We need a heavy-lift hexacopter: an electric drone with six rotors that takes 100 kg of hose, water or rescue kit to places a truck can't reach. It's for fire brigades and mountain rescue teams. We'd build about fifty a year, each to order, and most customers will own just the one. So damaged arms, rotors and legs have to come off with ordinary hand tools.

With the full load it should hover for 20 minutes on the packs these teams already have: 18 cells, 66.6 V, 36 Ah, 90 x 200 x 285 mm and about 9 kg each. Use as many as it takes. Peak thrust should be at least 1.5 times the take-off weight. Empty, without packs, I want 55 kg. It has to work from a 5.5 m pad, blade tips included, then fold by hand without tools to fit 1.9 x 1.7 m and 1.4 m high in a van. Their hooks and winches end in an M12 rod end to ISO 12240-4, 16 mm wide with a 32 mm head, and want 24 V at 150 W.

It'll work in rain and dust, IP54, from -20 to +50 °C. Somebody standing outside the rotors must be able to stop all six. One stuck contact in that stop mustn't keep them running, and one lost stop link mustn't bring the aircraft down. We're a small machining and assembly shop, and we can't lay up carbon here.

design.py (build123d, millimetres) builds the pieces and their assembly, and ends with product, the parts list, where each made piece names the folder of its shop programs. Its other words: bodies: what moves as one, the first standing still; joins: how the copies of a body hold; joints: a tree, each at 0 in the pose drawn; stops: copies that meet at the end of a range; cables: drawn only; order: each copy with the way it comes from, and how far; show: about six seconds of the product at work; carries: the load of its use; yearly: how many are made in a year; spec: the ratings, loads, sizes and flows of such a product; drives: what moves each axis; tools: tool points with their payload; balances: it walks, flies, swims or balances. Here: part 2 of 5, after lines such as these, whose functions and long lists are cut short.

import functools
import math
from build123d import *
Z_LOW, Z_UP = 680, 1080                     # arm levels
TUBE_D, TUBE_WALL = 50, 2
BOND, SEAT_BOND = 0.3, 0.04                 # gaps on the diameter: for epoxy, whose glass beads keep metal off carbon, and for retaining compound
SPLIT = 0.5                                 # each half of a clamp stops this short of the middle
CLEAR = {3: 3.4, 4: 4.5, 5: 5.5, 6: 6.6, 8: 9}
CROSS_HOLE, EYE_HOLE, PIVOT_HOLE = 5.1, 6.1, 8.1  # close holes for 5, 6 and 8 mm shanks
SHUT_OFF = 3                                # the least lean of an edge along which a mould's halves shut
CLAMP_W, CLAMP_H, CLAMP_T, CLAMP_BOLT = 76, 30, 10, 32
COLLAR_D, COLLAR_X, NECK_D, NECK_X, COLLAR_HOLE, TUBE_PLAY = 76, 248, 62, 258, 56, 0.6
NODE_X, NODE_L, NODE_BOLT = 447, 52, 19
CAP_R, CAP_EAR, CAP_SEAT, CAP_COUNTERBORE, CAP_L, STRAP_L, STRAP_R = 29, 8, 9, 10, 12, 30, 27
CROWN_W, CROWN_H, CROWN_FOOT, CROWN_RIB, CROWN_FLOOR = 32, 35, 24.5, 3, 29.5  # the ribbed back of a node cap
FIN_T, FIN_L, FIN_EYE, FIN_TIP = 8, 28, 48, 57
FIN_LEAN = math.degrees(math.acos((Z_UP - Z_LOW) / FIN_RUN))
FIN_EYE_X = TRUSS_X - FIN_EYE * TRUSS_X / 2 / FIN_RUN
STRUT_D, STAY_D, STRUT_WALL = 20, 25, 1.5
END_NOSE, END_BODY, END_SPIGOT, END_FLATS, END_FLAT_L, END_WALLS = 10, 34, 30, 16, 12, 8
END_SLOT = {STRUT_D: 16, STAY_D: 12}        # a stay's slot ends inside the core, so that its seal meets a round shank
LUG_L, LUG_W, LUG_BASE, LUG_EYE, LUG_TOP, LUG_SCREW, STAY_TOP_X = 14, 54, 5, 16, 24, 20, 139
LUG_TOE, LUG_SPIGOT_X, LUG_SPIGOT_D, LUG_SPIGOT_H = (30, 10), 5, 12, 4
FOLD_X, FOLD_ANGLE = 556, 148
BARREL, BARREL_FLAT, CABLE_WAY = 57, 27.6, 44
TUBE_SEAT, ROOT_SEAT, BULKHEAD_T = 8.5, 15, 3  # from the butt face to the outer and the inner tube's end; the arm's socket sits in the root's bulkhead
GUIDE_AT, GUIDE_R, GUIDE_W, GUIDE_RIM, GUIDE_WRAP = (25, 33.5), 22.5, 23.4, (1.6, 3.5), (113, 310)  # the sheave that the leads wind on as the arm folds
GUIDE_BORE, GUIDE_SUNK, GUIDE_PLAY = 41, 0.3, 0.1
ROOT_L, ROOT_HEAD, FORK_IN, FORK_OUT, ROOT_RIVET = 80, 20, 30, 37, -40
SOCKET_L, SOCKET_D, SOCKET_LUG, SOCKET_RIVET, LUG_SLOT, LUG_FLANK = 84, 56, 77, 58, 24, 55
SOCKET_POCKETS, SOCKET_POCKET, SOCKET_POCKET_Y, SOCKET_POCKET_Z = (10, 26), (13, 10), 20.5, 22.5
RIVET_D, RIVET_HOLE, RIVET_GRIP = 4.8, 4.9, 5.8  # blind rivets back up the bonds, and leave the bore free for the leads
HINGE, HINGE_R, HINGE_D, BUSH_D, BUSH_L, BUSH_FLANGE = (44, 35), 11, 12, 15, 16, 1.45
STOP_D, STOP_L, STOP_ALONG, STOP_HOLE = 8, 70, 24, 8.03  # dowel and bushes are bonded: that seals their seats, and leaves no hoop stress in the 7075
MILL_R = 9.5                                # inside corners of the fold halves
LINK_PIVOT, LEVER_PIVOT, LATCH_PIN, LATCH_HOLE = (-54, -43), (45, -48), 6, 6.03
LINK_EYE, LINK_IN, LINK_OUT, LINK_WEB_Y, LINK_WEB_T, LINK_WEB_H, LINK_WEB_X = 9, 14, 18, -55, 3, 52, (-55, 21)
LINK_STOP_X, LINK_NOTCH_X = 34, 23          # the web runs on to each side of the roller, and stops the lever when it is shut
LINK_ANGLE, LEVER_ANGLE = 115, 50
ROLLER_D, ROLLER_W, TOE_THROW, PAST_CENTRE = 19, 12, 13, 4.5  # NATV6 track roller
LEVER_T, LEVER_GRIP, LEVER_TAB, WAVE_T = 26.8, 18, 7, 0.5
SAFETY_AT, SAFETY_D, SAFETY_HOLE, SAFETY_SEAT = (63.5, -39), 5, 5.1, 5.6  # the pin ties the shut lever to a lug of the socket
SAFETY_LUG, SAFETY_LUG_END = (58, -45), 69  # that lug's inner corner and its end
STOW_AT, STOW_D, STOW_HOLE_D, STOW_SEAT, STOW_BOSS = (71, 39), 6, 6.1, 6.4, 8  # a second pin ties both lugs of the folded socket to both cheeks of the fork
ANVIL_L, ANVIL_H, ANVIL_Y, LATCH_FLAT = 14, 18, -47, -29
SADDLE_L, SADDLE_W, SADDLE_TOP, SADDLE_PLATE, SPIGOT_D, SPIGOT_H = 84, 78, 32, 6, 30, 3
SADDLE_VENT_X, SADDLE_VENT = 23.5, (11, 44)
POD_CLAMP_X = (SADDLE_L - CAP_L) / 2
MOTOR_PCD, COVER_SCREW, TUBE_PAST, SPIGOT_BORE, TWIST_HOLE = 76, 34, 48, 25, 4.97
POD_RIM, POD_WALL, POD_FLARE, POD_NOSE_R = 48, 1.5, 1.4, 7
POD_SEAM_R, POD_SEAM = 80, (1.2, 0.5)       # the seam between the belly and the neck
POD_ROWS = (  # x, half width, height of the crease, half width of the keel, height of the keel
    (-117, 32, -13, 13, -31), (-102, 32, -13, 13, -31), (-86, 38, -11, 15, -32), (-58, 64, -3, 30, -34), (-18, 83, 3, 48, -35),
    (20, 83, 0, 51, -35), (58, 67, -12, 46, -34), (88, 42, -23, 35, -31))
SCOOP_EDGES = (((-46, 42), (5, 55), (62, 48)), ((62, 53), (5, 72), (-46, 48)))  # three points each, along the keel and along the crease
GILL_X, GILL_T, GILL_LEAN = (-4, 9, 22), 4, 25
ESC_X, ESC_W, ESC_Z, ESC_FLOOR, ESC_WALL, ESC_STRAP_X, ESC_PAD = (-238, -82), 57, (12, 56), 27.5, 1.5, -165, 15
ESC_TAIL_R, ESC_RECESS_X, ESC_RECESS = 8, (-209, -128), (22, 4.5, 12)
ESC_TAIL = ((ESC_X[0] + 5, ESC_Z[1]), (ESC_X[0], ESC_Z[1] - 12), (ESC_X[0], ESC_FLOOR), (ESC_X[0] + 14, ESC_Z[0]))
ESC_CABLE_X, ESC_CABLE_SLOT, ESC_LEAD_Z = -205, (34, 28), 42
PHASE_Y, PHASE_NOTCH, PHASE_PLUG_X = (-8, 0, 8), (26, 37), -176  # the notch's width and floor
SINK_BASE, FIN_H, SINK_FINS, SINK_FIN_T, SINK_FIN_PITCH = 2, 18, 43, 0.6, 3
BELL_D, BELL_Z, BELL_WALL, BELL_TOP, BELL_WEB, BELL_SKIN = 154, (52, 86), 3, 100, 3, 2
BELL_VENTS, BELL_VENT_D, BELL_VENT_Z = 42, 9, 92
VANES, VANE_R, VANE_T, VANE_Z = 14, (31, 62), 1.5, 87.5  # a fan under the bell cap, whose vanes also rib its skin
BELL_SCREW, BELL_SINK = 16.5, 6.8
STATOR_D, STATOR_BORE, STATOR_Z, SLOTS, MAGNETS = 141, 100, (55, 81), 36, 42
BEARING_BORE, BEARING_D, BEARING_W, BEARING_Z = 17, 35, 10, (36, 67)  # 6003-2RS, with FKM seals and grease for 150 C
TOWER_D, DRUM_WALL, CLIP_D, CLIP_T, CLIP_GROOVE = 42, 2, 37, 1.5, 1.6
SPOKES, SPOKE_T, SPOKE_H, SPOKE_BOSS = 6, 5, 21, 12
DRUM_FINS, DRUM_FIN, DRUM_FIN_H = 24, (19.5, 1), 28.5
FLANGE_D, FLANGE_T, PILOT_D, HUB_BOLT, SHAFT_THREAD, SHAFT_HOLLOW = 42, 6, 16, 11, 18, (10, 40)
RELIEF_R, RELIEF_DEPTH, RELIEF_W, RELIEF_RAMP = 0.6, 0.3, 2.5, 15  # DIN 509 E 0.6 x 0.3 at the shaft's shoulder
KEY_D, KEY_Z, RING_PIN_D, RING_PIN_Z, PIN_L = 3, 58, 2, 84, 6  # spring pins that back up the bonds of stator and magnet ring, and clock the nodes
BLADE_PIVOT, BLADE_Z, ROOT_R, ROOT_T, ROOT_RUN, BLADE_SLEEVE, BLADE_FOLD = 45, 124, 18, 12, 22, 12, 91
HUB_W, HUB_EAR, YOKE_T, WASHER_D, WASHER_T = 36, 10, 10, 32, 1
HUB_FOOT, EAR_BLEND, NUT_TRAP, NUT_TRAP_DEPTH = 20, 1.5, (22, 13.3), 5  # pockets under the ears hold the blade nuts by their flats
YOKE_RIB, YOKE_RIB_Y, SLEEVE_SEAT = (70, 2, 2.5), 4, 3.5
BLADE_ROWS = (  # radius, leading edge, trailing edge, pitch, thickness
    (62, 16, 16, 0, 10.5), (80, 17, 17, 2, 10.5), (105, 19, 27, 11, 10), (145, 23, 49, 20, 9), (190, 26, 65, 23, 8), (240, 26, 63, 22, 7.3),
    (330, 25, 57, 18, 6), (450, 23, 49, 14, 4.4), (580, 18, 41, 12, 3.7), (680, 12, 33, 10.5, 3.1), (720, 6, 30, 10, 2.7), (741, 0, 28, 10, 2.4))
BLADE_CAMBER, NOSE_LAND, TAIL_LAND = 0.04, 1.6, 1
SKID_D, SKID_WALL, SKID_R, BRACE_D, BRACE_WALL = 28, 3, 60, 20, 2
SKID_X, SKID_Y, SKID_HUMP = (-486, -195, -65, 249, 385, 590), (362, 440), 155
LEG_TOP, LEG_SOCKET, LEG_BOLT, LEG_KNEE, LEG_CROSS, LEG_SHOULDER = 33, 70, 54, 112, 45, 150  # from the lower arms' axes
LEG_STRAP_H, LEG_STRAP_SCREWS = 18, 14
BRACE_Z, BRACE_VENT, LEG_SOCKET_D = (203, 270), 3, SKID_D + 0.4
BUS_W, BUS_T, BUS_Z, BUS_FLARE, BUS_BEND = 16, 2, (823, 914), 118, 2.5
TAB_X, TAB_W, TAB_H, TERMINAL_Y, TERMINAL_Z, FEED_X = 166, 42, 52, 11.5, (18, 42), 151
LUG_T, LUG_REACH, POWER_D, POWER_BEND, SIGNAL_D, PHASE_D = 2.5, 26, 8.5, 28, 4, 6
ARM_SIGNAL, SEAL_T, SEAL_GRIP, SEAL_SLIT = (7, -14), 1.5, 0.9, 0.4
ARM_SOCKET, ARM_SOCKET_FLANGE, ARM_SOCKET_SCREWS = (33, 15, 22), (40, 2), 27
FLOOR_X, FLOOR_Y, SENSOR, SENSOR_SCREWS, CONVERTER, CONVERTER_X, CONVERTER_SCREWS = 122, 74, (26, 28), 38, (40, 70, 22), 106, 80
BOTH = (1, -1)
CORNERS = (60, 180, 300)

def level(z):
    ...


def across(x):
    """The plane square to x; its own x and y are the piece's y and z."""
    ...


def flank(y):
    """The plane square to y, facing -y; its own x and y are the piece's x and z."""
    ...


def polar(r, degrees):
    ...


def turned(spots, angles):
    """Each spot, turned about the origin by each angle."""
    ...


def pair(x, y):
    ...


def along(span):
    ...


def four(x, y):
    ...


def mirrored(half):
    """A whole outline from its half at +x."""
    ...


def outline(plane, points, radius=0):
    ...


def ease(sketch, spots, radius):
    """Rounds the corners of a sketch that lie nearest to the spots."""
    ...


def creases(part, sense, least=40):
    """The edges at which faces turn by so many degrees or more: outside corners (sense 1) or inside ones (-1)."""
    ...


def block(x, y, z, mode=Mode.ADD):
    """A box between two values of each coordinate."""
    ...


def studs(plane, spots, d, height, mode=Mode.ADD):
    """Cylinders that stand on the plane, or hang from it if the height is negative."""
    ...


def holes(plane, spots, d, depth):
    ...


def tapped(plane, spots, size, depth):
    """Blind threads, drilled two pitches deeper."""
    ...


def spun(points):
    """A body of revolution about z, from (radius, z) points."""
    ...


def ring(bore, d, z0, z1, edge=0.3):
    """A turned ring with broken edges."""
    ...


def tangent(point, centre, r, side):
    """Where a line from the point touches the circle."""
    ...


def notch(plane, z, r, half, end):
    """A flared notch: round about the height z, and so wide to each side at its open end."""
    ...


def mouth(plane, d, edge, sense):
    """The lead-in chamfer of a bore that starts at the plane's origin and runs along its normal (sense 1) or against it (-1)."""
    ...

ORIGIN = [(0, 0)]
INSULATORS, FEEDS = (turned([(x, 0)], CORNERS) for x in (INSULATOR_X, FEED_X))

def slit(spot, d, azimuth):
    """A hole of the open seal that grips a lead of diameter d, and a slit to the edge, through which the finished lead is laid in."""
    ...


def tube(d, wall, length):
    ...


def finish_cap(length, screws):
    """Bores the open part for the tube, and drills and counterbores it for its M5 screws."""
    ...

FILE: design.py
def cap(length, screws, r=CAP_R):
    """Closes on the tube from -z, with a rounded back."""
    lean = math.degrees(math.acos(r / math.hypot(CLAMP_W / 2, CAP_EAR)) + math.atan2(CAP_EAR, CLAMP_W / 2))
    touch = polar(r, -lean)
    with BuildPart() as p:
        with BuildSketch(Plane.YZ):
            with BuildLine():
                Polyline(touch, (CLAMP_W / 2, -CAP_EAR), (CLAMP_W / 2, -SPLIT), (-CLAMP_W / 2, -SPLIT), (-CLAMP_W / 2, -CAP_EAR), (-touch[0], touch[1]))
                ThreePointArc((-touch[0], touch[1]), (0, -r), touch)
            make_face()
        extrude(amount=length / 2, both=True)
        finish_cap(length, screws)
    return p.part


NODE_SCREWS = four(NODE_BOLT, CLAMP_BOLT)


def make_tube_cap():
    return cap(CAP_L, pair(0, CLAMP_BOLT))


def make_controller_strap():
    return cap(STRAP_L, pair(0, CLAMP_BOLT), STRAP_R)


def make_node_cap():
    pitch = ((NODE_L - CROWN_RIB) / 2, (CROWN_W - CROWN_RIB) / 2)
    with BuildPart() as p:
        with BuildSketch(Plane.YZ) as s:
            foot, crest = (CROWN_W / 2, -CROWN_FOOT), (CROWN_W / 2, -CROWN_H)
            Polygon(*mirrored([crest, foot, (CLAMP_W / 2, -CAP_EAR), (CLAMP_W / 2, -SPLIT)]), align=None)
            ease(s, mirrored([foot]), 6.5)
            ease(s, mirrored([crest]), 1)
        extrude(amount=NODE_L / 2, both=True)
        with BuildSketch(level(-CROWN_H)):
            with GridLocations(*pitch, 2, 2):
                RectangleRounded(pitch[0] - CROWN_RIB, pitch[1] - CROWN_RIB, 3.2)
        extrude(amount=CROWN_H - CROWN_FLOOR, mode=Mode.SUBTRACT)
        finish_cap(NODE_L, NODE_SCREWS)
    return p.part


def make_node_saddle():
    def on_fin(radial, side):
        return tuple(Vector(side, radial).rotate(Axis.Z, -FIN_LEAN))[:2]

    slope = CAP_R + 1
    ear = (slope - CLAMP_W / 2 * math.sin(math.radians(FIN_LEAN))) / math.cos(math.radians(FIN_LEAN))
    crown = (slope - CAP_R * math.cos(math.radians(FIN_LEAN))) / math.sin(math.radians(FIN_LEAN))
    roots = [on_fin(slope, t * FIN_T / 2) for t in BOTH]
    tips = [on_fin(FIN_TIP, t * FIN_T / 2) for t in BOTH]
    with BuildPart() as p:
        extrude(outline(Plane.YZ, mirrored([(CLAMP_W / 2, SPLIT), (CLAMP_W / 2, ear), (crown, CAP_R)])), NODE_L / 2, both=True)
        with BuildSketch(across(FIN_EYE_X - NODE_X)) as s:
            Polygon(*mirrored([(CLAMP_W / 2, SPLIT), (CLAMP_W / 2, ear), roots[0], *tips, roots[1], (crown, CAP_R)]), align=None)
            ease(s, mirrored(roots), 6.5)
            ease(s, mirrored(tips), 2)
        extrude(amount=FIN_L / 2, both=True)
        holes(across(-NODE_L), ORIGIN, TUBE_D, 2 * NODE_L)
        holes(Plane.XY, NODE_SCREWS, 5, 15)
        holes(Plane.XY, ORIGIN, KEY_D, CAP_R)
        for t in BOTH:
            holes(Plane(Rot(t * FIN_LEAN, 0, 0) * flank(FIN_T).location), [(FIN_EYE_X - NODE_X, FIN_EYE)], EYE_HOLE, 2 * FIN_T)
    return p.part


def strut_end_blank(d):
    """As the lathe leaves it: a ball nose about the eye, and a spigot that is bonded into a tube of diameter d."""
    spigot, tip = (d - 2 * STRUT_WALL - BOND) / 2, END_BODY + END_SPIGOT
    with BuildPart() as p:
        with BuildSketch(Plane.XZ):
            with BuildLine():
                RadiusArc((0, -END_NOSE), (END_NOSE, 0), -END_NOSE)
                flare = [(END_NOSE, END_SLOT[d] + 8), (d / 2, END_BODY - 6)] if d > 2 * END_NOSE else []
                Polyline((END_NOSE, 0), *flare, (d / 2, END_BODY), (spigot, END_BODY), (spigot, tip - 1), (spigot - 1, tip), (0, tip), (0, -END_NOSE))
            make_face()
        revolve(axis=Axis.Z)
        holes(level(tip), ORIGIN, d - END_WALLS, -END_SPIGOT)
    return p.part


def strut_end(d):
    with BuildPart() as p:
        add(strut_end_blank(d))
        block((-d, d), (-FIN_T / 2 - 0.1, FIN_T / 2 + 0.1), (-END_NOSE, END_SLOT[d]), Mode.SUBTRACT)
        for t in BOTH:
            block((-d, d), (t * END_FLATS / 2, t * d), (-END_NOSE, END_FLAT_L), Mode.SUBTRACT)
        holes(flank(d), ORIGIN, EYE_HOLE, 2 * d)
    return p.part


def make_strut_end():
    return strut_end(STRUT_D)


def make_stay_end():
    return strut_end(STAY_D)


LUG_SLOPE = ((LUG_L / 2, LUG_TOP), LUG_TOE)


def make_stay_lug():
    """The stay's line of thrust falls inside its toe, and its spigot takes the shear, so the two screws only hold it down."""
    heel, toe = -LUG_L / 2, LUG_TOE[0]
    with BuildPart() as p:
        extrude(outline(Plane.XY, [*pair(heel, LUG_W / 2), (-heel, -LUG_W / 2), *pair(toe, -FIN_T), (-heel, LUG_W / 2)], 3), LUG_BASE)
        extrude(outline(Plane.XZ, [(heel, LUG_BASE), (toe, LUG_BASE), *LUG_SLOPE[::-1], (heel, LUG_TOP)]), FIN_T / 2, both=True)
        studs(Plane.XY, [(LUG_SPIGOT_X, 0)], LUG_SPIGOT_D - 0.08, -LUG_SPIGOT_H)
        holes(Plane.XY, pair(0, LUG_SCREW), CLEAR[5], LUG_BASE)
        holes(flank(FIN_T), [(0, LUG_EYE)], EYE_HOLE, 2 * FIN_T)
    return p.part


# ================================================================ arm fold
STOP_AT = tuple(Vector(*HINGE) + Vector(STOP_ALONG, HINGE_R + STOP_D / 2).rotate(Axis.Z, FOLD_ANGLE))[:2]
STOW_HOLE = tuple(Vector(*HINGE) + (Vector(*STOW_AT) - Vector(*HINGE)).rotate(Axis.Z, FOLD_ANGLE))[:2]
TOE_AT = polar(TOE_THROW, 180 + PAST_CENTRE)  # from the lever's pin: the roller has gone past the line of pull
ROLLER_AT = (LEVER_PIVOT[0] + TOE_AT[0], LEVER_PIVOT[1] + TOE_AT[1])
ANVIL_FACE = ROLLER_AT[0] - ROLLER_D / 2  # the anvil bolt is set for 2.3 kN of preload, and locked by its nut
SENSOR_HOLES = pair(-ROOT_HEAD / 2, SENSOR_SCREWS / 2)
BULKHEAD, GUIDE_NOTCH = across(BULKHEAD_T - ROOT_SEAT), TUBE_SEAT + 0.5


def make_fold_root():
    """A pull of 100 N on a folded pod puts 4.1 kN on the stow pin, which takes it in double shear, at 73 MPa."""
    half, flat, (px, py) = BARREL / 2, BARREL_FLAT / 2, LINK_PIVOT
    back, front, waist = (-ROOT_HEAD, half), (0, -half), (3, HINGE[1])
    apex = tuple(Vector(*STOW_HOLE) + (Vector(*STOW_HOLE) - Vector(*HINGE)) * STOW_BOSS / (HINGE_R - STOW_BOSS))[:2]  # where the tangents of the two eyes meet
    ridge = [tangent(apex, HINGE, HINGE_R, -1), tangent(apex, STOW_HOLE, STOW_BOSS, -1), STOW_HOLE, tangent(waist, STOW_HOLE, STOW_BOSS, -1)]
    with BuildPart() as p:
        with BuildSketch(Plane.YZ.offset(-ROOT_L)) as s:
            Polygon((half, -flat), (half, flat), (flat, half), (-flat, half), (-half, flat), (-2 * half, flat), (-2 * half, -flat), (-half, -flat), (-flat, -half), (flat, -half), align=None)
            ease(s, pair(-half, flat), MILL_R)
        extrude(amount=ROOT_L - ROOT_HEAD)
        block((-ROOT_HEAD, HINGE[0] + HINGE_R + 1), (-half, 2 * BARREL), (-FORK_OUT, FORK_OUT))
        with BuildSketch() as s:
            Polygon((-ROOT_L, half), (-ROOT_L, -half), (px - LINK_EYE, -half), (px - LINK_EYE, py), (px + LINK_EYE, py), (px + LINK_EYE, -half),
                    front, tangent(front, HINGE, HINGE_R, 1), HINGE, *ridge, waist, back, align=None)
            with Locations(HINGE):
                Circle(HINGE_R)
            with Locations(LINK_PIVOT):
                Circle(LINK_EYE)
            with Locations(STOW_HOLE):
                Circle(STOW_BOSS)
            ease(s, [(px - LINK_EYE, -half), (px + LINK_EYE, -half), back, waist], MILL_R)
        extrude(amount=FORK_OUT, both=True, mode=Mode.INTERSECT)
        block((0, 2 * BARREL), (-BARREL, 2 * BARREL), (-FORK_IN, FORK_IN), Mode.SUBTRACT)
        holes(across(-ROOT_L), ORIGIN, TUBE_D + BOND, ROOT_L - ROOT_SEAT)
        mouth(across(-ROOT_L), TUBE_D + BOND, 0.8, 1)
        holes(BULKHEAD, ORIGIN, CABLE_WAY, ROOT_SEAT - BULKHEAD_T)
        with BuildSketch(BULKHEAD):
            SlotOverall(ARM_SOCKET[0] + 0.4, ARM_SOCKET[1] + 0.4, rotation=90)
        extrude(amount=-BULKHEAD_T, mode=Mode.SUBTRACT)
        holes(BULKHEAD, along(ARM_SOCKET_SCREWS), 3, -BULKHEAD_T)
        holes(level(FORK_OUT), [HINGE], HINGE_D, -2 * FORK_OUT)
        mouth(Plane(origin=(*HINGE, FORK_OUT)), HINGE_D, 0.5, -1)
        holes(level(FORK_OUT), [STOP_AT], STOP_HOLE, -2 * FORK_OUT)
        holes(level(FORK_OUT), [LINK_PIVOT], LATCH_HOLE, -2 * FORK_OUT)
        holes(level(FORK_OUT), [STOW_HOLE], STOW_HOLE_D, -2 * FORK_OUT)
        holes(level(FORK_OUT), [(ROOT_RIVET, 0)], RIVET_HOLE, -2 * FORK_OUT)
        tapped(level(-FORK_OUT), SENSOR_HOLES, 3, 7)
        tapped(level(FORK_OUT), pair(-ROOT_HEAD / 2, LUG_SCREW), 5, -11)
        holes(level(FORK_OUT), [(LUG_SPIGOT_X - ROOT_HEAD / 2, 0)], LUG_SPIGOT_D, -LUG_SPIGOT_H - 0.5)
    return p.part


def make_fold_socket():
    half, (hx, hy) = BARREL / 2, HINGE
    outer = hy + HINGE_R
    crest = (hx - HINGE_R * math.tan(math.radians(LUG_FLANK / 2)), outer)
    foot = (crest[0] - (outer - half) / math.tan(math.radians(LUG_FLANK)), half)
    with BuildPart() as p:
        with BuildSketch(Plane.YZ):
            Circle(half)
            with Locations((outer / 2, 0)):
                Rectangle(outer, BARREL)
            with Locations((half + outer / 2, 0)):
                RectangleRounded(outer, LUG_SLOT, MILL_R + 1, mode=Mode.SUBTRACT)
        extrude(amount=SOCKET_LUG)
        with BuildSketch(Plane.YZ) as s:
            Circle(half)
            with Locations((LINK_WEB_Y / 2, 0)):
                Rectangle(-LINK_WEB_Y, ANVIL_H)
            ease(s, pair(-half, ANVIL_H / 2), MILL_R)
        extrude(amount=SAFETY_LUG_END)
        with BuildSketch() as s:
            Polygon((0, half), (0, LINK_WEB_Y), (ANVIL_L, LINK_WEB_Y), (ANVIL_L, LATCH_FLAT), (SAFETY_LUG[0], LATCH_FLAT), SAFETY_LUG, (SOCKET_LUG, SAFETY_LUG[1]),
                    (SOCKET_LUG, outer), crest, foot, align=None)
            ease(s, [(ANVIL_L, LATCH_FLAT), (SAFETY_LUG[0], LATCH_FLAT), foot], MILL_R)
            ease(s, [crest], HINGE_R)
            ease(s, [SAFETY_LUG], 4)
            ease(s, [(SOCKET_LUG, outer)], 6)
        extrude(amount=BARREL, both=True, mode=Mode.INTERSECT)
        studs(across(SOCKET_LUG), ORIGIN, SOCKET_D, SOCKET_L - SOCKET_LUG)
        holes(across(SOCKET_L), ORIGIN, TUBE_D + BOND, TUBE_SEAT - SOCKET_L)
        mouth(across(SOCKET_L), TUBE_D + BOND, 0.8, -1)
        holes(across(0), ORIGIN, CABLE_WAY, TUBE_SEAT)
        block((0, GUIDE_NOTCH), (0, outer), (-LUG_SLOT / 2, LUG_SLOT / 2), Mode.SUBTRACT)
        holes(level(half), [HINGE], BUSH_D, -BARREL)
        for t in BOTH:
            mouth(Plane(origin=(*HINGE, t * half)), BUSH_D, 0.5, -t)
            with BuildSketch(level(t * SOCKET_POCKET_Z)):
                with Locations(*[(x, SOCKET_POCKET_Y) for x in SOCKET_POCKETS]):
                    RectangleRounded(*SOCKET_POCKET, 3.5)
            extrude(amount=t * half, mode=Mode.SUBTRACT)
        holes(level(half), [(SOCKET_RIVET, 0)], RIVET_HOLE, -BARREL)
        holes(across(0), [(ANVIL_Y, 0)], 6, ANVIL_L)
        holes(level(half), [SAFETY_AT], SAFETY_SEAT, -BARREL)
        holes(level(half), [STOW_AT], STOW_SEAT, -BARREL)
    return p.part


def make_cable_guide():
    """A flanged sector of a sheave, on a ring that lines the socket's mouth. It straddles the notched wall, and the fold stop swings inside it.

    As the arm folds the leads wind on to it, 27 from its middle, and touch no metal"""
    half, (rim_t, rim_h) = GUIDE_W / 2, GUIDE_RIM
    with BuildPart() as p:
        with BuildSketch(Plane.XZ) as s:
            Polygon(*pair(0, half), (GUIDE_R + rim_h, -half), *[(r, t * (half - rim_t)) for t in (-1, 1) for r in (GUIDE_R + rim_h, GUIDE_R)[::-t]], (GUIDE_R + rim_h, half), align=None)
            ease(s, pair(GUIDE_R, half - rim_t), 2)
            ease(s, pair(GUIDE_R + rim_h, half - rim_t), 1)
        sector = revolve(s.sketch.rotate(Axis.Z, GUIDE_WRAP[0]), Axis.Z, GUIDE_WRAP[1] - GUIDE_WRAP[0], mode=Mode.PRIVATE)
        add(Pos(*GUIDE_AT) * sector)
        studs(level(-half), [HINGE], 2 * (HINGE[0] - GUIDE_SUNK), GUIDE_W, Mode.INTERSECT)
        with BuildPart(mode=Mode.SUBTRACT):
            block((TUBE_SEAT, SOCKET_L), (0, BARREL / 2 + GUIDE_PLAY), (-half, half))
            holes(across(TUBE_SEAT), ORIGIN, TUBE_D - 2 * (TUBE_WALL + GUIDE_PLAY), SOCKET_L)
        with BuildPart(mode=Mode.SUBTRACT):
            studs(level(-half), [HINGE], 2 * math.dist(STOP_AT, HINGE) + STOP_D + 1, GUIDE_W)
            block((0, 2 * SOCKET_L), (-BARREL, BARREL / 2), (-half, half), Mode.SUBTRACT)
        add(across(0).location * ring(GUIDE_BORE, CABLE_WAY - 2 * GUIDE_PLAY, GUIDE_SUNK, TUBE_SEAT, 0.5))
    return p.part


def make_hinge_bush():
    a, b = HINGE_D / 2, (BUSH_D - SEAT_BOND) / 2
    return spun([(a, -BUSH_L), (b - 0.4, -BUSH_L), (b, 0.8 - BUSH_L), (b, 0), (HINGE_R - 0.5, 0), (HINGE_R - 0.5, BUSH_FLANGE), (a + 0.4, BUSH_FLANGE), (a, BUSH_FLANGE - 0.4)])


HINGE_SHANK, HINGE_THREAD, HINGE_RELIEF, HINGE_FLAT_Z = 2 * FORK_OUT + 0.2, 13, (6.2, 2.5), 0.8
HINGE_PIN_D, HINGE_UNDERCUT, HINGE_HOLLOW = HINGE_D - 0.03, (11.4, 2.5), (6.5, -62)


def hinge_pin_blank(stock=0):
    """Turned, with so much on each side of the shank for grinding."""
    r, tip, neck, run_out = HINGE_PIN_D / 2 + stock, -HINGE_SHANK - HINGE_THREAD, HINGE_RELIEF[0] / 2, -HINGE_SHANK - HINGE_RELIEF[1]
    waist, wide = HINGE_UNDERCUT[0] / 2, HINGE_UNDERCUT[1]
    return spun([(0, 4), (8.5, 4), (9, 3.5), (9, 0), (waist, 0), (waist, -wide), (r, -wide), (r, 0.4 + stock - HINGE_SHANK), (r - 0.4 - stock, -HINGE_SHANK),
                 (neck, -HINGE_SHANK), (neck, run_out), (4, run_out), (4, tip + 1), (3, tip), (0, tip)])


def make_hinge_pin():
    """Its washer seats on the shoulder, so that the nut doesn't pinch the fork."""
    with BuildPart() as p:
        add(hinge_pin_blank())
        for t in BOTH:  # flats for a 14 mm spanner
            block((-10, 10), (t * 7, t * 10), (HINGE_FLAT_Z, 4), Mode.SUBTRACT)
        holes(level(HINGE_HOLLOW[1]), ORIGIN, HINGE_HOLLOW[0], HINGE_SHANK)
    return p.part


def make_latch_link():
    """Reaches over the butt joint; drawn in the fold's frame."""
    outside = LINK_WEB_Y - LINK_WEB_T
    with BuildPart() as p:
        with BuildSketch(level(-LINK_OUT)) as s:
            (ax, ay), (bx, by) = LINK_PIVOT, LEVER_PIVOT
            Polygon((ax - LINK_EYE, ay + LINK_EYE), (ax - LINK_EYE, outside), (bx + LINK_EYE, outside), (bx + LINK_EYE, by + LINK_EYE), align=None)
            fillet(s.vertices(), LINK_EYE - 1)
        extrude(amount=2 * LINK_OUT)
        block((-BARREL * 2, BARREL * 2), (LINK_WEB_Y, 0), (-LINK_IN, LINK_IN), Mode.SUBTRACT)
        with BuildSketch(flank(0)):
            with Locations((LINK_WEB_X[0] - 25, 0), (LINK_STOP_X + 25, 0)):
                RectangleRounded(50, 2 * LINK_IN, 3.5)
            with Locations((LINK_NOTCH_X + 25, 0)):
                RectangleRounded(50, ROLLER_W + 1, 3.5)
        extrude(amount=-outside, mode=Mode.SUBTRACT)
        with BuildSketch(flank(LINK_WEB_Y)):
            Polygon(*[(x, t * z) for t in BOTH for x, z in ((LINK_WEB_X[0], LINK_OUT), (LINK_WEB_X[0] + 10, LINK_WEB_H / 2), (LINK_WEB_X[1], LINK_WEB_H / 2), (LINK_WEB_X[1] + 10, LINK_OUT))[::t]], align=None)
            Rectangle(200, 2 * LINK_OUT - 2, mode=Mode.SUBTRACT)
        extrude(amount=LINK_WEB_T)
        holes(level(LINK_OUT), [LINK_PIVOT, LEVER_PIVOT], LATCH_HOLE, -2 * LINK_OUT)
    return p.part


LEVER_PIN_AT = (SAFETY_AT[0] - LEVER_PIVOT[0], SAFETY_AT[1] - LEVER_PIVOT[1])
LEVER_FORK, LEVER_POCKET, POCKET_FLOOR = 9, (4.5, 30), SAFETY_LUG[1] - LEVER_PIVOT[1] - 0.5

def make_latch_lever():
    """About its pin. The roller in its fork draws the butt faces together, for about 40 N on the handle; past centre the toe rests on the link's web.

    Open, its heel meets the socket, and two wave washers keep it there while the link is swung in."""
    back, (pin_x, pin_y), opened = LINK_WEB_Y - LEVER_PIVOT[1], LEVER_PIN_AT, math.radians(LEVER_ANGLE)
    r = TOE_AT[1] - back
    heel = (LATCH_FLAT - LEVER_PIVOT[1] - r + TOE_AT[0] * math.sin(opened)) / math.cos(opened) + r
    toe = [(TOE_AT[0] - r, heel), (TOE_AT[0] - r, back)]
    handle = [(0, back), (52, -13), (104, -6), (140, 7), (138, 12), (102, 1), (48, -4)]
    tab = [(pin_x + LEVER_TAB, pin_y + LEVER_TAB), (pin_x - LEVER_TAB + 2, pin_y + LEVER_TAB), (pin_x - 2 * LEVER_TAB, heel)]
    with BuildPart() as p:
        with BuildSketch() as s:
            Polygon(*toe, *handle, *tab, align=None)
            ease(s, [handle[1], handle[2], handle[5], handle[6]], 20)
            ease(s, handle[3:5], 2)
            ease(s, tab, 6.5)
            ease(s, toe, r)
        extrude(amount=LEVER_T / 2, both=True)
        for t in BOTH:
            block((44, 145), (-20, 30), (t * LEVER_GRIP / 2, t * LINK_IN), Mode.SUBTRACT)
        with BuildSketch(flank(20)):
            with Locations((LEVER_FORK - 25, 0)):
                RectangleRounded(50, ROLLER_W + 0.2, 4.2)
        extrude(amount=40, mode=Mode.SUBTRACT)
        with BuildSketch(flank(20)):  # takes the socket's lug
            with Locations((sum(LEVER_POCKET) / 2, 0)):
                RectangleRounded(LEVER_POCKET[1] - LEVER_POCKET[0], ANVIL_H + 0.8, 4.2)
        extrude(amount=20 - POCKET_FLOOR, mode=Mode.SUBTRACT)
        holes(level(LINK_IN), [*ORIGIN, TOE_AT], LATCH_HOLE, -2 * LINK_IN)
        holes(level(LINK_IN), [LEVER_PIN_AT], SAFETY_HOLE, -2 * LINK_IN)
    return p.part


# ================================================================ pod
MOTOR_SCREWS = four(*polar(MOTOR_PCD / 2, 60))
POD_SCREWS = four(POD_CLAMP_X, CLAMP_BOLT)
SINK_X = (ESC_TAIL[0][0], ESC_X[1])
SINK_ENDS = (SINK_X[0] + 7, SINK_X[1] - 6)
SINK_SCREWS = [q for x in SINK_ENDS for q in pair(x, ESC_W / 2 - 4.5)]
ESC_SCREWS, SINK_DRAINS = ([(x, y) for x in SINK_ENDS] for y in (0, 12))
FIRST_FIN = sum(SINK_ENDS) / 2 - (SINK_FINS - 1) * SINK_FIN_PITCH / 2


def make_pod_saddle():
    under = SADDLE_TOP - SADDLE_PLATE
    with BuildPart() as p:
        with BuildSketch(level(SPLIT)):
            RectangleRounded(SADDLE_L, SADDLE_W, 5)
        extrude(amount=SADDLE_TOP - SPLIT)
        r, top = (SPIGOT_D - 0.04) / 2, SADDLE_TOP + SPIGOT_H
        add(spun([(0, SADDLE_TOP), (r, SADDLE_TOP), (r, top - 0.5), (r - 0.5, top), (0, top)]))
        block((CAP_L - SADDLE_L / 2, SADDLE_L / 2 - CAP_L), (-SADDLE_W, SADDLE_W), (0, under), Mode.SUBTRACT)
        holes(across(-SADDLE_L), ORIGIN, TUBE_D, 2 * SADDLE_L)
        holes(level(top), ORIGIN, SPIGOT_BORE, -top)
        with BuildSketch(level(under)):
            with Locations(*along(2 * SADDLE_VENT_X)):
                SlotOverall(*SADDLE_VENT[::-1], rotation=90)
        extrude(amount=SADDLE_PLATE, mode=Mode.SUBTRACT)
        holes(level(SADDLE_TOP), MOTOR_SCREWS, CLEAR[6], -SADDLE_PLATE)
        holes(level(SADDLE_TOP), pair(0, COVER_SCREW), 4, -SADDLE_PLATE)
        holes(level(SADDLE_TOP), [(POD_CLAMP_X, 0)], TWIST_HOLE, -SADDLE_TOP)  # anti-twist pin
        tapped(level(SPLIT), POD_SCREWS, 5, 14)
    return p.part


def pod_form(inset):
    """The pod's outside (inset 0), or the room inside it."""
    sections, tail, nose = [], POD_ROWS[0][0] + inset + 0.1, POD_ROWS[-1][0] - inset - 0.1
    for k, (x, half, crease, keel, depth) in enumerate(POD_ROWS):
        a, b = POD_ROWS[max(k - 1, 0)], POD_ROWS[min(k + 1, len(POD_ROWS) - 1)]
        side = inset * math.hypot(1, (b[1] - a[1]) / (b[0] - a[0]))
        edge = [(keel - side / 2, depth + inset), (half - side, crease + inset / 2), (half - side + POD_FLARE, POD_RIM + 1)]
        with BuildSketch(across(x)) as s:
            Polygon(*mirrored(edge), align=None)
            ease(s, mirrored(edge[:2]), 8 - inset)
        sections.append(s.sketch)
    side = outline(Plane.XZ, [(tail + POD_FLARE, -40), (nose - POD_FLARE, -40), (nose, POD_RIM), (tail, POD_RIM)])
    with BuildPart() as p:
        loft(sections)
        extrude(side, 100, both=True, mode=Mode.INTERSECT)
        fillet(p.faces().sort_by(Axis.X)[-1].edges().sort_by(Axis.Z)[:-1], POD_NOSE_R - inset)
        if inset:  # a cove round the inside of the tail wall
            with BuildPart(mode=Mode.PRIVATE) as neck:
                extrude(sections[0], 10, dir=(1, 0, 0))
                extrude(side, 100, both=True, mode=Mode.INTERSECT)
                fillet(neck.faces().sort_by(Axis.X)[0].edges().sort_by(Axis.Z)[:-1], POD_WALL)
            with BuildPart(mode=Mode.SUBTRACT):
                block((tail - 1, tail + 4), (-50, 50), (-40, POD_RIM))
                add(neck.part, mode=Mode.SUBTRACT)
    return p.part


def pod_tail_way(behind=1):
    """Room for the tube and the controller's housing in the pod's tail, from so far behind it."""
    tail, half, low, high = across(POD_ROWS[0][0] + 5), ESC_W / 2 + 0.3, ESC_Z[0] - 0.5, POD_RIM + 1
    with BuildPart() as p:
        extrude(notch(tail, 0, (TUBE_D + TUBE_PLAY) / 2, TUBE_D / 2 + 1, ESC_Z[0]), 5 + behind, dir=(-1, 0, 0))
        extrude(outline(tail, mirrored([(half, low), (half + (high - low) * math.tan(math.radians(SHUT_OFF)), high)])), 5 + behind, dir=(-1, 0, 0))
    return p.part


COVER_SEAT = SADDLE_TOP - SADDLE_PLATE


def pod_tower():
    return spun([(0, -33.8), (6.9, -33.8), (5.9, COVER_SEAT), (0, COVER_SEAT)])


def make_pod_cover():
    """Two hollow towers carry it on the saddle."""
    with BuildPart() as p:
        add(pod_form(0))
        add([pod_form(POD_WALL), pod_tail_way()], mode=Mode.SUBTRACT)
        with Locations(*pair(0, COVER_SCREW)):
            add(pod_tower())
        fillet(creases(p.part, -1).filter_by_position(Axis.X, -COVER_SCREW, COVER_SCREW), POD_WALL / 2)  # the towers' feet
        with BuildPart(mode=Mode.PRIVATE) as hollow:
            add(spun([(0, -40), (5.1, -40), (4, COVER_SEAT - 3), (0, COVER_SEAT - 3)]))
            fillet(hollow.edges().sort_by(Axis.Z)[-1], 0.5)
        with Locations(*pair(0, COVER_SCREW)):
            add(hollow.part, mode=Mode.SUBTRACT)
        holes(level(COVER_SEAT), pair(0, COVER_SCREW), CLEAR[4], -3)
        keel, crease = SCOOP_EDGES
        with BuildSketch(level(-36)) as s:  # the scoops take in the motor's cooling air, and drain the pod
            with BuildLine():
                ThreePointArc(*keel)
                Line(keel[-1], crease[0])
                ThreePointArc(*crease)
                Line(crease[-1], keel[0])
            make_face()
            with Locations(*[(x, crease[1][1] - 10) for x in GILL_X]):
                Rectangle(GILL_T, 40, rotation=-GILL_LEAN, mode=Mode.SUBTRACT)
            fillet(s.vertices(), 1.5)
        scoop = extrude(amount=38, taper=1, mode=Mode.PRIVATE)
        add([scoop, scoop.mirror(Plane.XZ)], mode=Mode.SUBTRACT)
        with BuildPart(mode=Mode.SUBTRACT):
            add(ring(2 * POD_SEAM_R, 2 * (POD_SEAM_R + POD_SEAM[0]), -40, -16))
            block((-2 * POD_SEAM_R, 0), (-POD_SEAM_R, POD_SEAM_R), (-40, 0), Mode.INTERSECT)
            add(Pos(0, 0, POD_SEAM[1]) * pod_form(0), mode=Mode.SUBTRACT)
    return p.part


def make_pod_top():
    """Glued on the cover's rim, round the bell."""
    with BuildPart() as p:
        with BuildSketch():
            add(Pos(0, 0, -POD_RIM) * pod_form(0).faces().sort_by(Axis.Z)[-1])
            Circle(BELL_D / 2 + 1, mode=Mode.SUBTRACT)
            with Locations((POD_ROWS[0][0], 0)):
                Rectangle(BELL_D, ESC_W + 1.8, mode=Mode.SUBTRACT)
        extrude(amount=POD_WALL)
    return p.part


def make_controller_housing():
    """Sits on the tube; a strap pulls its pad down. The motor's leads are laid into the notch in its front wall."""
    (x0, x1), (z0, z1), half = ESC_X, ESC_Z, ESC_W / 2
    inner, post, pad = half - ESC_WALL, SINK_SCREWS[0][1] - 3.5, [ESC_STRAP_X + t * STRAP_L / 2 for t in (-1, 1)]
    hollows = ((ESC_TAIL[3][0] + ESC_WALL, pad[0], 2 * inner), (pad[0] + 2, pad[1] - 2, TUBE_D), (pad[1], x1 - ESC_WALL, 2 * inner))
    steps = [(ESC_TAIL[0][0] + ESC_WALL, post), (SINK_ENDS[0] + 3.5, post), (SINK_ENDS[0] + 3.5, inner),
             (SINK_ENDS[1] - 3.5, inner), (SINK_ENDS[1] - 3.5, post), (x1 - ESC_WALL, post)]
    with BuildPart() as p:
        extrude(outline(Plane.XZ, [(x1, z0), (x1, z1), *ESC_TAIL]), half, both=True)
        with BuildSketch() as s:
            Polygon(*pair(x0, half), *pair(x1, -half), align=None)
            ease(s, pair(x0, half), ESC_TAIL_R)
        extrude(amount=z1, dir=(0, 0, 1), mode=Mode.INTERSECT)
        with BuildSketch(level(SPLIT)):
            with Locations((ESC_STRAP_X, 0)):
                RectangleRounded(STRAP_L, CLAMP_W, 4)
        extrude(amount=z0 - SPLIT)
        with BuildSketch(level(z0)) as s:
            with Locations((ESC_STRAP_X, 0)):
                RectangleRounded(STRAP_L, CLAMP_W, 4)
                Rectangle(2 * STRAP_L, ESC_W)
            ease(s, [q for t in BOTH for q in pair(ESC_STRAP_X + t * STRAP_L / 2, half)], 4.5)
        extrude(amount=ESC_PAD - z0)
        with BuildSketch(level(z0)):
            with Locations(*[q for x in ESC_RECESS_X for q in pair(x, half + ESC_RECESS[1])]):
                RectangleRounded(ESC_RECESS[0], 4 * ESC_RECESS[1], 4.2)
        extrude(amount=ESC_RECESS[2], mode=Mode.SUBTRACT)
        holes(across(x0), ORIGIN, TUBE_D, x1 - x0)
        with BuildSketch(level(ESC_FLOOR)) as s:
            Polygon(*steps, *[(x, -y) for x, y in reversed(steps)], align=None)
            ease(s, [q for k in (0, 2, 3, 5) for q in pair(*steps[k])], 4.2)
            ease(s, [q for k in (1, 4) for q in pair(*steps[k])], 2)
        extrude(amount=z1, mode=Mode.SUBTRACT)
        with BuildSketch(level(ESC_FLOOR - ESC_WALL)):
            for a, b, wide in hollows:
                with Locations(((a + b) / 2, 0)):
                    RectangleRounded(b - a, wide, 4.2)
        extrude(amount=-ESC_FLOOR, mode=Mode.SUBTRACT)
        with BuildSketch():
            with Locations((ESC_CABLE_X, 0)):
                SlotOverall(*ESC_CABLE_SLOT)
        extrude(amount=ESC_FLOOR, mode=Mode.SUBTRACT)
        tapped(level(z1), SINK_SCREWS, 3, -7)
        tapped(level(SPLIT), pair(ESC_STRAP_X, CLAMP_BOLT), 5, 13)
        block((x1 - ESC_WALL, x1), (-PHASE_NOTCH[0] / 2, PHASE_NOTCH[0] / 2), (PHASE_NOTCH[1], z1), Mode.SUBTRACT)
    return p.part


def make_phase_seal():
    """Glued over the housing's notch; its y is the height over the arm's axis"""
    with BuildPart() as p:
        extrude(outline(Plane.XY, mirrored([(PHASE_NOTCH[0] / 2 + 4, z) for z in (PHASE_NOTCH[1] - 4, ESC_Z[1] + SINK_BASE)]), 2), SEAL_T)
        for y in PHASE_Y:
            slit((y, ESC_LEAD_Z), PHASE_D, 90)
    return p.part


def sink_base(end):
    with BuildPart() as p:
        with BuildSketch() as s:
            Polygon(*pair(SINK_X[0], ESC_W / 2), *pair(end, -ESC_W / 2), align=None)
            ease(s, pair(SINK_X[0], ESC_W / 2), 3)
        extrude(amount=SINK_BASE)
    return p.part


def make_heat_sink():
    """Covers the housing. Its skived fins lie along the blades' swirl and are open to the wash: 0.095 m2 at 55 W/m2K, with the housing's walls, shed 4.2 W/K.

    The controller's 190 W in loaded hover warm it by 45 K, and the pad adds 7 K: 82 C on a 30 C day."""
    with BuildPart() as p:
        add(sink_base(SINK_X[1]))
        with BuildSketch(level(SINK_BASE)):
            with Locations((sum(SINK_ENDS) / 2, 0)):
                with GridLocations(SINK_FIN_PITCH, 0, SINK_FINS, 1):
                    Rectangle(SINK_FIN_T, ESC_W)
        extrude(amount=FIN_H)
        holes(Plane.XY, SINK_SCREWS + ESC_SCREWS, CLEAR[3], SINK_BASE)
        holes(Plane.XY, SINK_DRAINS, CLEAR[3], SINK_BASE)  # they drain the housing where it hangs under its arm
    return p.part


# ================================================================ motor: z from the arm's axis
# Of the 1.07 kW that an arm loses in loaded hover, up to 850 W heat the motor. The bell cap's fan draws 18 l/s in at the pod's scoops and out at its rim
# (2,670 mm2), and with the bell's skin in the wash that air leaves 35 K warmer. It passes the gap and the open slots (1,700 mm2) and the finned drum (4,900 mm2).
# From metal to air: gap 0.016 m2 at 130 W/m2K, coil ends 0.028 at 70, slots 0.032 at 75, drum, fins and spokes 0.055 at 40, and the saddle: 9 W/K.
# On a 30 C day the class H windings reach about 150 C. The bearings' tower hangs on six spokes in the incoming air, and stays under 100 C.
BEARING_TOP = BEARING_Z[1] + BEARING_W
BELL_UNDER = BELL_TOP - BELL_WEB
JOURNAL_D, SHAFT_PILOT_D, SHAFT_FOOT = BEARING_BORE + 0.01, PILOT_D - 0.03, BEARING_Z[0] + 0.5
HUB_SCREWS = four(HUB_BOLT, HUB_BOLT)
BELL_SCREWS = pair(0, BELL_SCREW)
KEY_TURN = Rot(0, 0, 180 / DRUM_FINS)  # the stator's key stands between two fins


def motor_base_blank():
    """The motor base as the lathe leaves it."""
    seat, bore, top = (STATOR_BORE - SEAT_BOND) / 2, BEARING_D / 2, STATOR_Z[1]
    return spun([(SPIGOT_D / 2 + 0.5, SADDLE_TOP), (seat + 1.5, SADDLE_TOP), (seat + 2, SADDLE_TOP + 0.5), (seat + 2, STATOR_Z[0]), (seat, STATOR_Z[0]), (seat, top - 1), (seat - 0.5, top),
                 (bore + 0.8, top), (bore, top - 0.8), (bore, BEARING_TOP + CLIP_GROOVE), (CLIP_D / 2, BEARING_TOP + CLIP_GROOVE), (CLIP_D / 2, BEARING_TOP), (bore, BEARING_TOP),
                 (bore, BEARING_Z[0]), (SPIGOT_D / 2, BEARING_Z[0]), (SPIGOT_D / 2, SADDLE_TOP + 0.5)])


def make_motor_base():
    """A finned drum and the bearings' tower, on six spokes between which the air comes in."""
    drum, rim = STATOR_BORE / 2 - DRUM_WALL, STATOR_BORE / 2 + 5
    with BuildPart() as p:
        add(motor_base_blank())
        with BuildSketch(level(STATOR_Z[1])) as s:
            Circle(drum)
            with PolarLocations(drum, DRUM_FINS):
                SlotOverall(2 * DRUM_FIN[0], DRUM_FIN[1], mode=Mode.SUBTRACT)
            fillet([v for v in s.vertices() if abs(math.hypot(v.X, v.Y) - drum) < 0.01], 3.1)
            Circle(TOWER_D / 2, mode=Mode.SUBTRACT)
        extrude(amount=-DRUM_FIN_H, mode=Mode.SUBTRACT)
        with BuildSketch(level(SADDLE_TOP)) as s:
            Circle(rim)
            Circle(TOWER_D / 2, mode=Mode.SUBTRACT)
            with PolarLocations(rim / 2 + 1, SPOKES):
                Rectangle(rim, SPOKE_T, mode=Mode.SUBTRACT)
            with Locations(*MOTOR_SCREWS):
                Circle(SPOKE_BOSS / 2, mode=Mode.SUBTRACT)
            fillet([v for v in s.vertices() if math.hypot(v.X, v.Y) < drum], 4.2)
        extrude(amount=SPOKE_H, mode=Mode.SUBTRACT)
        tapped(level(SADDLE_TOP), MOTOR_SCREWS, 6, 13)
        holes(Plane(KEY_TURN * across(STATOR_BORE / 2).location), [(0, KEY_Z)], KEY_D, -2 * DRUM_WALL)
    return p.part


def shaft_relief(stock=0):
    """The ramp's top and foot, and the corner at the shoulder, as (radius, z)."""
    r, run = JOURNAL_D / 2, 1 / math.tan(math.radians(RELIEF_RAMP))
    return [(r + stock, BEARING_TOP - RELIEF_W - stock * run), (r - RELIEF_DEPTH, BEARING_TOP - RELIEF_W + RELIEF_DEPTH * run), (r - RELIEF_DEPTH, BEARING_TOP)]


def motor_shaft_blank(stock=0):
    """Turned, with so much on each side of journal and pilot for grinding."""
    r, lead, pilot, flange, relief = JOURNAL_D / 2, 0.6, SHAFT_PILOT_D / 2, BELL_UNDER - FLANGE_T, shaft_relief(stock)
    with BuildPart() as p:
        with BuildSketch(Plane.XZ) as s:
            Polygon((0, SHAFT_FOOT), (r - lead, SHAFT_FOOT), (r + stock, SHAFT_FOOT + 1 + stock / lead), *relief, (10.5, BEARING_TOP), (10.5, flange), (FLANGE_D / 2, flange),
                    (FLANGE_D / 2, BELL_UNDER), (pilot + stock, BELL_UNDER), (pilot + stock, BELL_TOP + 3.5 - stock), (pilot - 0.5, BELL_TOP + 4), (0, BELL_TOP + 4), align=None)
            ease(s, relief[-1:], RELIEF_R)
        revolve(axis=Axis.Z)
    return p.part


def make_motor_shaft():
    """Hardened round the upper bearing's shoulder, where the rotor bends it to and fro in forward flight."""
    with BuildPart() as p:
        add(motor_shaft_blank())
        tapped(level(SHAFT_FOOT), ORIGIN, 8, SHAFT_THREAD)
        holes(level(BELL_TOP + 4), ORIGIN, SHAFT_HOLLOW[0], -SHAFT_HOLLOW[1])
        holes(level(BELL_UNDER), HUB_SCREWS, 6, -FLANGE_T)
        holes(level(BELL_UNDER), BELL_SCREWS, 3, -FLANGE_T)
    return p.part


SPACER_L = BEARING_Z[1] - BEARING_Z[0] - BEARING_W


def make_inner_spacer():
    return ring(BEARING_BORE + 0.2, 21, 0, SPACER_L)


def make_outer_spacer():
    return ring(31, BEARING_D - 0.1, 0, SPACER_L)


def make_shaft_washer():
    return ring(8.4, 21, 0, 3)


BELL_SEAT = (BELL_D - SEAT_BOND) / 2 - BELL_WALL
BELL_INSIDE = BELL_SEAT - BELL_WALL


def bell_cap_blank():
    """As the lathe leaves it, with a solid ring where the vanes will be."""
    r, pilot, rim = BELL_D / 2, PILOT_D / 2, BELL_Z[1]
    return spun([(pilot, BELL_UNDER + 0.5), (pilot + 0.5, BELL_UNDER), (VANE_R[0] - 2, BELL_UNDER), (VANE_R[0] - 2, VANE_Z), (BELL_INSIDE, VANE_Z), (BELL_INSIDE, rim - 4),
                 (BELL_SEAT - 0.5, rim - 4), (BELL_SEAT, rim - 3), (BELL_SEAT, rim), (r, rim), (r, BELL_TOP - 3), (r - 6, BELL_TOP), (pilot, BELL_TOP)])


def make_bell_cap():
    """Two screws of its own keep it on the shaft when the propeller is off."""
    with BuildPart() as p:
        add(bell_cap_blank())
        with BuildSketch(level(VANE_Z)):
            Circle(BELL_INSIDE)
            Circle(FLANGE_D / 2 + 1, mode=Mode.SUBTRACT)
            with PolarLocations(sum(VANE_R) / 2, VANES, 180 / VANES):
                SlotOverall(VANE_R[1] - VANE_R[0], VANE_T, mode=Mode.SUBTRACT)
        extrude(amount=BELL_TOP - BELL_SKIN - VANE_Z, mode=Mode.SUBTRACT)
        holes(level(BELL_TOP), HUB_SCREWS, CLEAR[6], -BELL_WEB)
        holes(level(BELL_TOP), BELL_SCREWS, CLEAR[3], -BELL_WEB)
        for spot in BELL_SCREWS:
            mouth(Plane(origin=(*spot, BELL_TOP)), CLEAR[3], (BELL_SINK - CLEAR[3]) / 2, -1)
        holes(across(-BELL_D / 2), [(0, RING_PIN_Z)], RING_PIN_D, BELL_D)
        with Locations((0, 0, BELL_VENT_Z)), PolarLocations(BELL_D / 2, BELL_VENTS, 180 / BELL_VENTS):
            Cylinder(BELL_VENT_D / 2, 6 * BELL_WALL, rotation=(0, 90, 0), mode=Mode.SUBTRACT)
    return p.part


# ================================================================ rotor
# A rotor gives 343 N at 1,700 rpm and 23 N m, the hover at 210 kg, and 600 N at 2,250 rpm and 41 N m.
EAR_TOP = BLADE_Z - ROOT_T / 2 - WASHER_T
YOKE_Z = BLADE_Z + ROOT_T / 2 + WASHER_T
NUT_SEAT = EAR_TOP - HUB_EAR + NUT_TRAP_DEPTH
HUB_STOP = BLADE_PIVOT - ROOT_R / math.cos(math.radians(BLADE_FOLD - 90)) - HUB_W / 2 * math.tan(math.radians(BLADE_FOLD - 90))
PIVOTS = [(s * BLADE_PIVOT, 0) for s in BOTH]


def make_blade_hub():
    """Its middle block stops each blade a degree past square. In forward flight the blades bend ears and yoke once a turn, so the ears' roots are rounded."""
    with BuildPart() as p:
        with BuildSketch(level(EAR_TOP)):
            SlotCenterToCenter(2 * BLADE_PIVOT, HUB_W)
        extrude(amount=-HUB_EAR)
        block((-HUB_STOP, HUB_STOP), (-HUB_W / 2, HUB_W / 2), (EAR_TOP, YOKE_Z))
        block((-HUB_FOOT, HUB_FOOT), (-HUB_W / 2, HUB_W / 2), (BELL_TOP, EAR_TOP - HUB_EAR))
        fillet(creases(p.part, -1), EAR_BLEND)
        holes(level(YOKE_Z), ORIGIN, PILOT_D, BELL_TOP - YOKE_Z)
        mouth(level(BELL_TOP), PILOT_D, 0.5, 1)
        holes(level(YOKE_Z), HUB_SCREWS, CLEAR[6], BELL_TOP - YOKE_Z)
        holes(level(EAR_TOP), PIVOTS, PIVOT_HOLE, -HUB_EAR)
        holes(level(EAR_TOP), PIVOTS, BLADE_SLEEVE, -SLEEVE_SEAT)
        with BuildSketch(level(NUT_SEAT)):
            with Locations(*PIVOTS):
                SlotOverall(*NUT_TRAP)
        extrude(amount=-NUT_TRAP_DEPTH, mode=Mode.SUBTRACT)
    return p.part


def make_blade_yoke():
    with BuildPart() as p:
        with BuildSketch():
            SlotCenterToCenter(2 * BLADE_PIVOT, HUB_W)
            with Locations(*HUB_SCREWS):
                Circle(CLEAR[6] / 2, mode=Mode.SUBTRACT)
            with Locations(*PIVOTS):
                Circle(PIVOT_HOLE / 2, mode=Mode.SUBTRACT)
        extrude(amount=YOKE_T)
        with BuildSketch(level(YOKE_T)):
            with Locations(*pair(0, YOKE_RIB_Y)):
                SlotOverall(*YOKE_RIB[:2])
        extrude(amount=YOKE_RIB[2])
        holes(Plane.XY, PIVOTS, BLADE_SLEEVE, SLEEVE_SEAT)
    return p.part


def make_blade_sleeve():
    """Stands in hub and yoke and takes the blade's 5 kN in shear; it stops short of the yoke's seat, so that the bolt only sets the friction."""
    return ring(8.2, BLADE_SLEEVE - 0.04, 0, ROOT_T + 2 * (WASHER_T + SLEEVE_SEAT) - 0.4)


def make_blade_washer():
    return tube(WASHER_D, (WASHER_D - BLADE_SLEEVE - 0.3) / 2, WASHER_T)


def blade_line(row, side, hand):
    """Points from the leading to the trailing edge, on the suction side (1) or the pressure side (-1)."""
    r, lead, trail, pitch, thick = row
    points = []
    for t in (0, 0.025, 0.1, 0.25, 0.45, 0.7, 1):
        y = (lead + trail) * t - lead
        land = NOSE_LAND + (TAIL_LAND - NOSE_LAND) * t
        swell = 2.6 * math.sqrt(t) * (1 - t)
        mid = BLADE_CAMBER * min(pitch / 7, 1) * (lead + trail) * (4 * t * (1 - t) - 0.8) - y * math.tan(math.radians(pitch))
        points.append((r - BLADE_PIVOT, y, hand * (mid + side * (land + (thick - land) * swell) / 2)))
    return points


def blade_spline(points):
    return Edge.make_spline([Vector(p) for p in points], parameters=[0, 0.05, 0.14, 0.29, 0.48, 0.72, 1])


def aerofoil(row, hand):
    top, under = blade_line(row, 1, hand), blade_line(row, -1, hand)
    return Face(Wire([blade_spline(top), Edge.make_line(top[-1], under[-1]), blade_spline(under), Edge.make_line(under[0], top[0])]))


def blade(hand):
    """Carbon laminate with a steel bush in its eye, bought in balanced pairs. The span runs along +x from the pivot; the leading edge is at -y."""
    with BuildPart() as p:
        with BuildSketch():
            with Locations((ROOT_RUN / 2, 0)):
                SlotCenterToCenter(ROOT_RUN, 2 * ROOT_R)
        extrude(amount=ROOT_T / 2, both=True, taper=1.5)
        loft([aerofoil(row, hand) for row in BLADE_ROWS])
        holes(level(-ROOT_T), ORIGIN, BLADE_SLEEVE + 0.05, 2 * ROOT_T)
    return p.part


def make_lower_blade():
    """Turns clockwise, seen from above."""
    return blade(1)


def make_upper_blade():
    """Turns anticlockwise under its motor. To lift, it is the other hand, and not the lower blade turned over"""
    return blade(-1)


# ================================================================ landing gear
# The gear is bent and welded in T4 and then aged to T6, so that its welds yield at about 200 MPa. It has no springs: the flight controller sets the 210 kg
# down at 0.3 m/s by the altimeter, which is 3.3 g and 135 MPa at the braces' welds. A loaded touchdown at over 0.45 m/s bends it; it comes off with six screws.
def skid_corners(side):
    """From the socket under the rear arm, along the ground, to the clamp under the arm at +x."""
    x, y = polar(NODE_X, 120)
    heights = (SKID_D / 2, SKID_D / 2, SKID_HUMP, SKID_HUMP, SKID_D / 2, SKID_D / 2)
    spread = (SKID_Y[1] - SKID_Y[0]) / (SKID_X[-1] - SKID_X[0])
    ground = [(u, SKID_Y[0] + (u - SKID_X[0]) * spread, z) for u, z in zip(SKID_X, heights)]
    points = [(x, y, Z_LOW - LEG_TOP), (x, y, Z_LOW - LEG_KNEE), *ground, (NODE_X, LEG_SHOULDER, Z_LOW - LEG_CROSS), (NODE_X, 1, Z_LOW - LEG_CROSS)]
    return [Vector(u, side * v, z) for u, v, z in points]


def skid(side):
    corners = skid_corners(side)
    with BuildPart() as p:
        with BuildLine() as path:
            points = [corners[0]]
            for a, b, c in zip(corners, corners[1:], corners[2:]):
                into, out = (b - a).normalized(), (c - b).normalized()
                cut = SKID_R * math.tan(math.radians(into.get_angle(out)) / 2)
                Line(points[-1], b - into * cut)
                TangentArc(b - into * cut, b + out * cut, tangent=into)
                points.append(b + out * cut)
            Line(points[-1], corners[-1])
        with BuildSketch(Plane(origin=corners[0])):
            Circle(SKID_D / 2)
            Circle(SKID_D / 2 - SKID_WALL, mode=Mode.SUBTRACT)
        sweep(path=path.line)
        holes(leg_bolt_plane(side).offset(SKID_D), ORIGIN, EYE_HOLE, -2 * SKID_D)
    return p.part


def leg_bolt_plane(side):
    return Plane(Rot(0, 0, side * 120) * Pos(NODE_X, 0, Z_LOW - LEG_BOLT) * Plane.YZ.location)


def make_far_skid():
    return skid(1)


def make_near_skid():
    return skid(-1)


def brace_seat(end):
    """Where the brace at -x (0) or +x (1) meets the far skid's leg, and that leg's direction."""
    corners = skid_corners(1)
    low, high = (corners[2], corners[1]) if end == 0 else (corners[7], corners[8])
    return low + (high - low) * ((BRACE_Z[end] - low.Z) / (high.Z - low.Z)), (high - low).normalized()


def brace_frame(end):
    at, leg = brace_seat(end)
    return Plane(origin=(at.X, 0, at.Z), x_dir=(0, 1, 0), z_dir=(leg.X, 0, leg.Z))


def brace(end):
    """Lies along x, coped to both legs."""
    at, leg = brace_seat(end)
    with BuildPart() as p:
        add(across(-at.Y).location * tube(BRACE_D, BRACE_WALL, 2 * at.Y))
        for s in BOTH:
            seat = Plane(origin=(s * at.Y, 0, 0), z_dir=(s * leg.Y, 0, math.hypot(leg.X, leg.Z)))
            holes(seat.offset(40), ORIGIN, SKID_D, -80)
        holes(Plane.XY, ORIGIN, BRACE_VENT, -BRACE_D)  # vent for welding
    return p.part


def make_rear_brace():
    return brace(0)


def make_front_brace():
    return brace(1)


def make_leg_socket():
    stem = SKID_D / 2 + 4
    with BuildPart() as p:
        with BuildSketch(Plane.YZ) as s:
            Polygon(*mirrored([(stem, -LEG_SOCKET), (stem, -CAP_R + 4), (CLAMP_W / 2, -CAP_EAR), (CLAMP_W / 2, -SPLIT)]), align=None)
            ease(s, mirrored([(stem, -CAP_R + 4)]), 6.5)
        extrude(amount=NODE_L / 2, both=True)
        for t in BOTH:
            block((t * stem, t * NODE_L), (-CLAMP_W, CLAMP_W), (-LEG_TOP, -LEG_SOCKET), Mode.SUBTRACT)
        finish_cap(NODE_L, NODE_SCREWS)
        holes(level(-LEG_SOCKET), ORIGIN, LEG_SOCKET_D, LEG_SOCKET - LEG_TOP)
        mouth(level(-LEG_SOCKET), LEG_SOCKET_D, 1, 1)
        holes(across(NODE_L), [(0, -LEG_BOLT)], EYE_HOLE, -2 * NODE_L)
    return p.part


def make_leg_saddle():
    """Closes the node of the arm at +x; the two skids' ends lie across its underside."""
    with BuildPart() as p:
        block((-NODE_L / 2, NODE_L / 2), (-CLAMP_W / 2, CLAMP_W / 2), (SPLIT - LEG_CROSS, -SPLIT))
        chamfer(p.edges().filter_by(Axis.Z), 2)
        holes(across(-NODE_L), ORIGIN, TUBE_D, 2 * NODE_L)
        holes(flank(CLAMP_W), [(0, -LEG_CROSS)], SKID_D, 2 * CLAMP_W)
        holes(Plane.XY, NODE_SCREWS, CLEAR[5], -LEG_CROSS)
        tapped(level(SPLIT - LEG_CROSS), four(NODE_BOLT, LEG_STRAP_SCREWS), 5, 14)
    return p.part


def make_leg_strap():
    with BuildPart() as p:
        block((-NODE_L / 2, NODE_L / 2), (-NODE_L / 2, NODE_L / 2), (-LEG_STRAP_H, -SPLIT))
        chamfer(p.edges().filter_by(Axis.Z), 2)
        holes(flank(CLAMP_W), ORIGIN, SKID_D, 2 * CLAMP_W)
        holes(Plane.XY, four(NODE_BOLT, LEG_STRAP_SCREWS), CLEAR[5], -LEG_STRAP_H)
    return p.part


# ================================================================ electrics
TAB_FOOT = TAB_X - BUS_T - BUS_BEND
TAB_HOLES = [(s * TERMINAL_Y, z) for z in TERMINAL_Z for s in (-1, 1)]


def bus_star(reach):
    """The flat part of a busbar, with arms of this length."""
    with BuildPart() as p:
        with BuildSketch() as s:
            arm = [(BUS_FLARE, BUS_W / 2), (TAB_FOOT - 4, TAB_W / 2), (reach, TAB_W / 2)]
            crotch = polar(BUS_W / 2 / math.sin(math.radians(60)), 60)
            Polygon(*turned([*[(x, -y) for x, y in arm], *arm[::-1], crotch], CORNERS), align=None)
            ease(s, turned([crotch], CORNERS), 6)
        extrude(amount=BUS_T)
        holes(Plane.XY, INSULATORS, CLEAR[5], BUS_T)
    return p.part
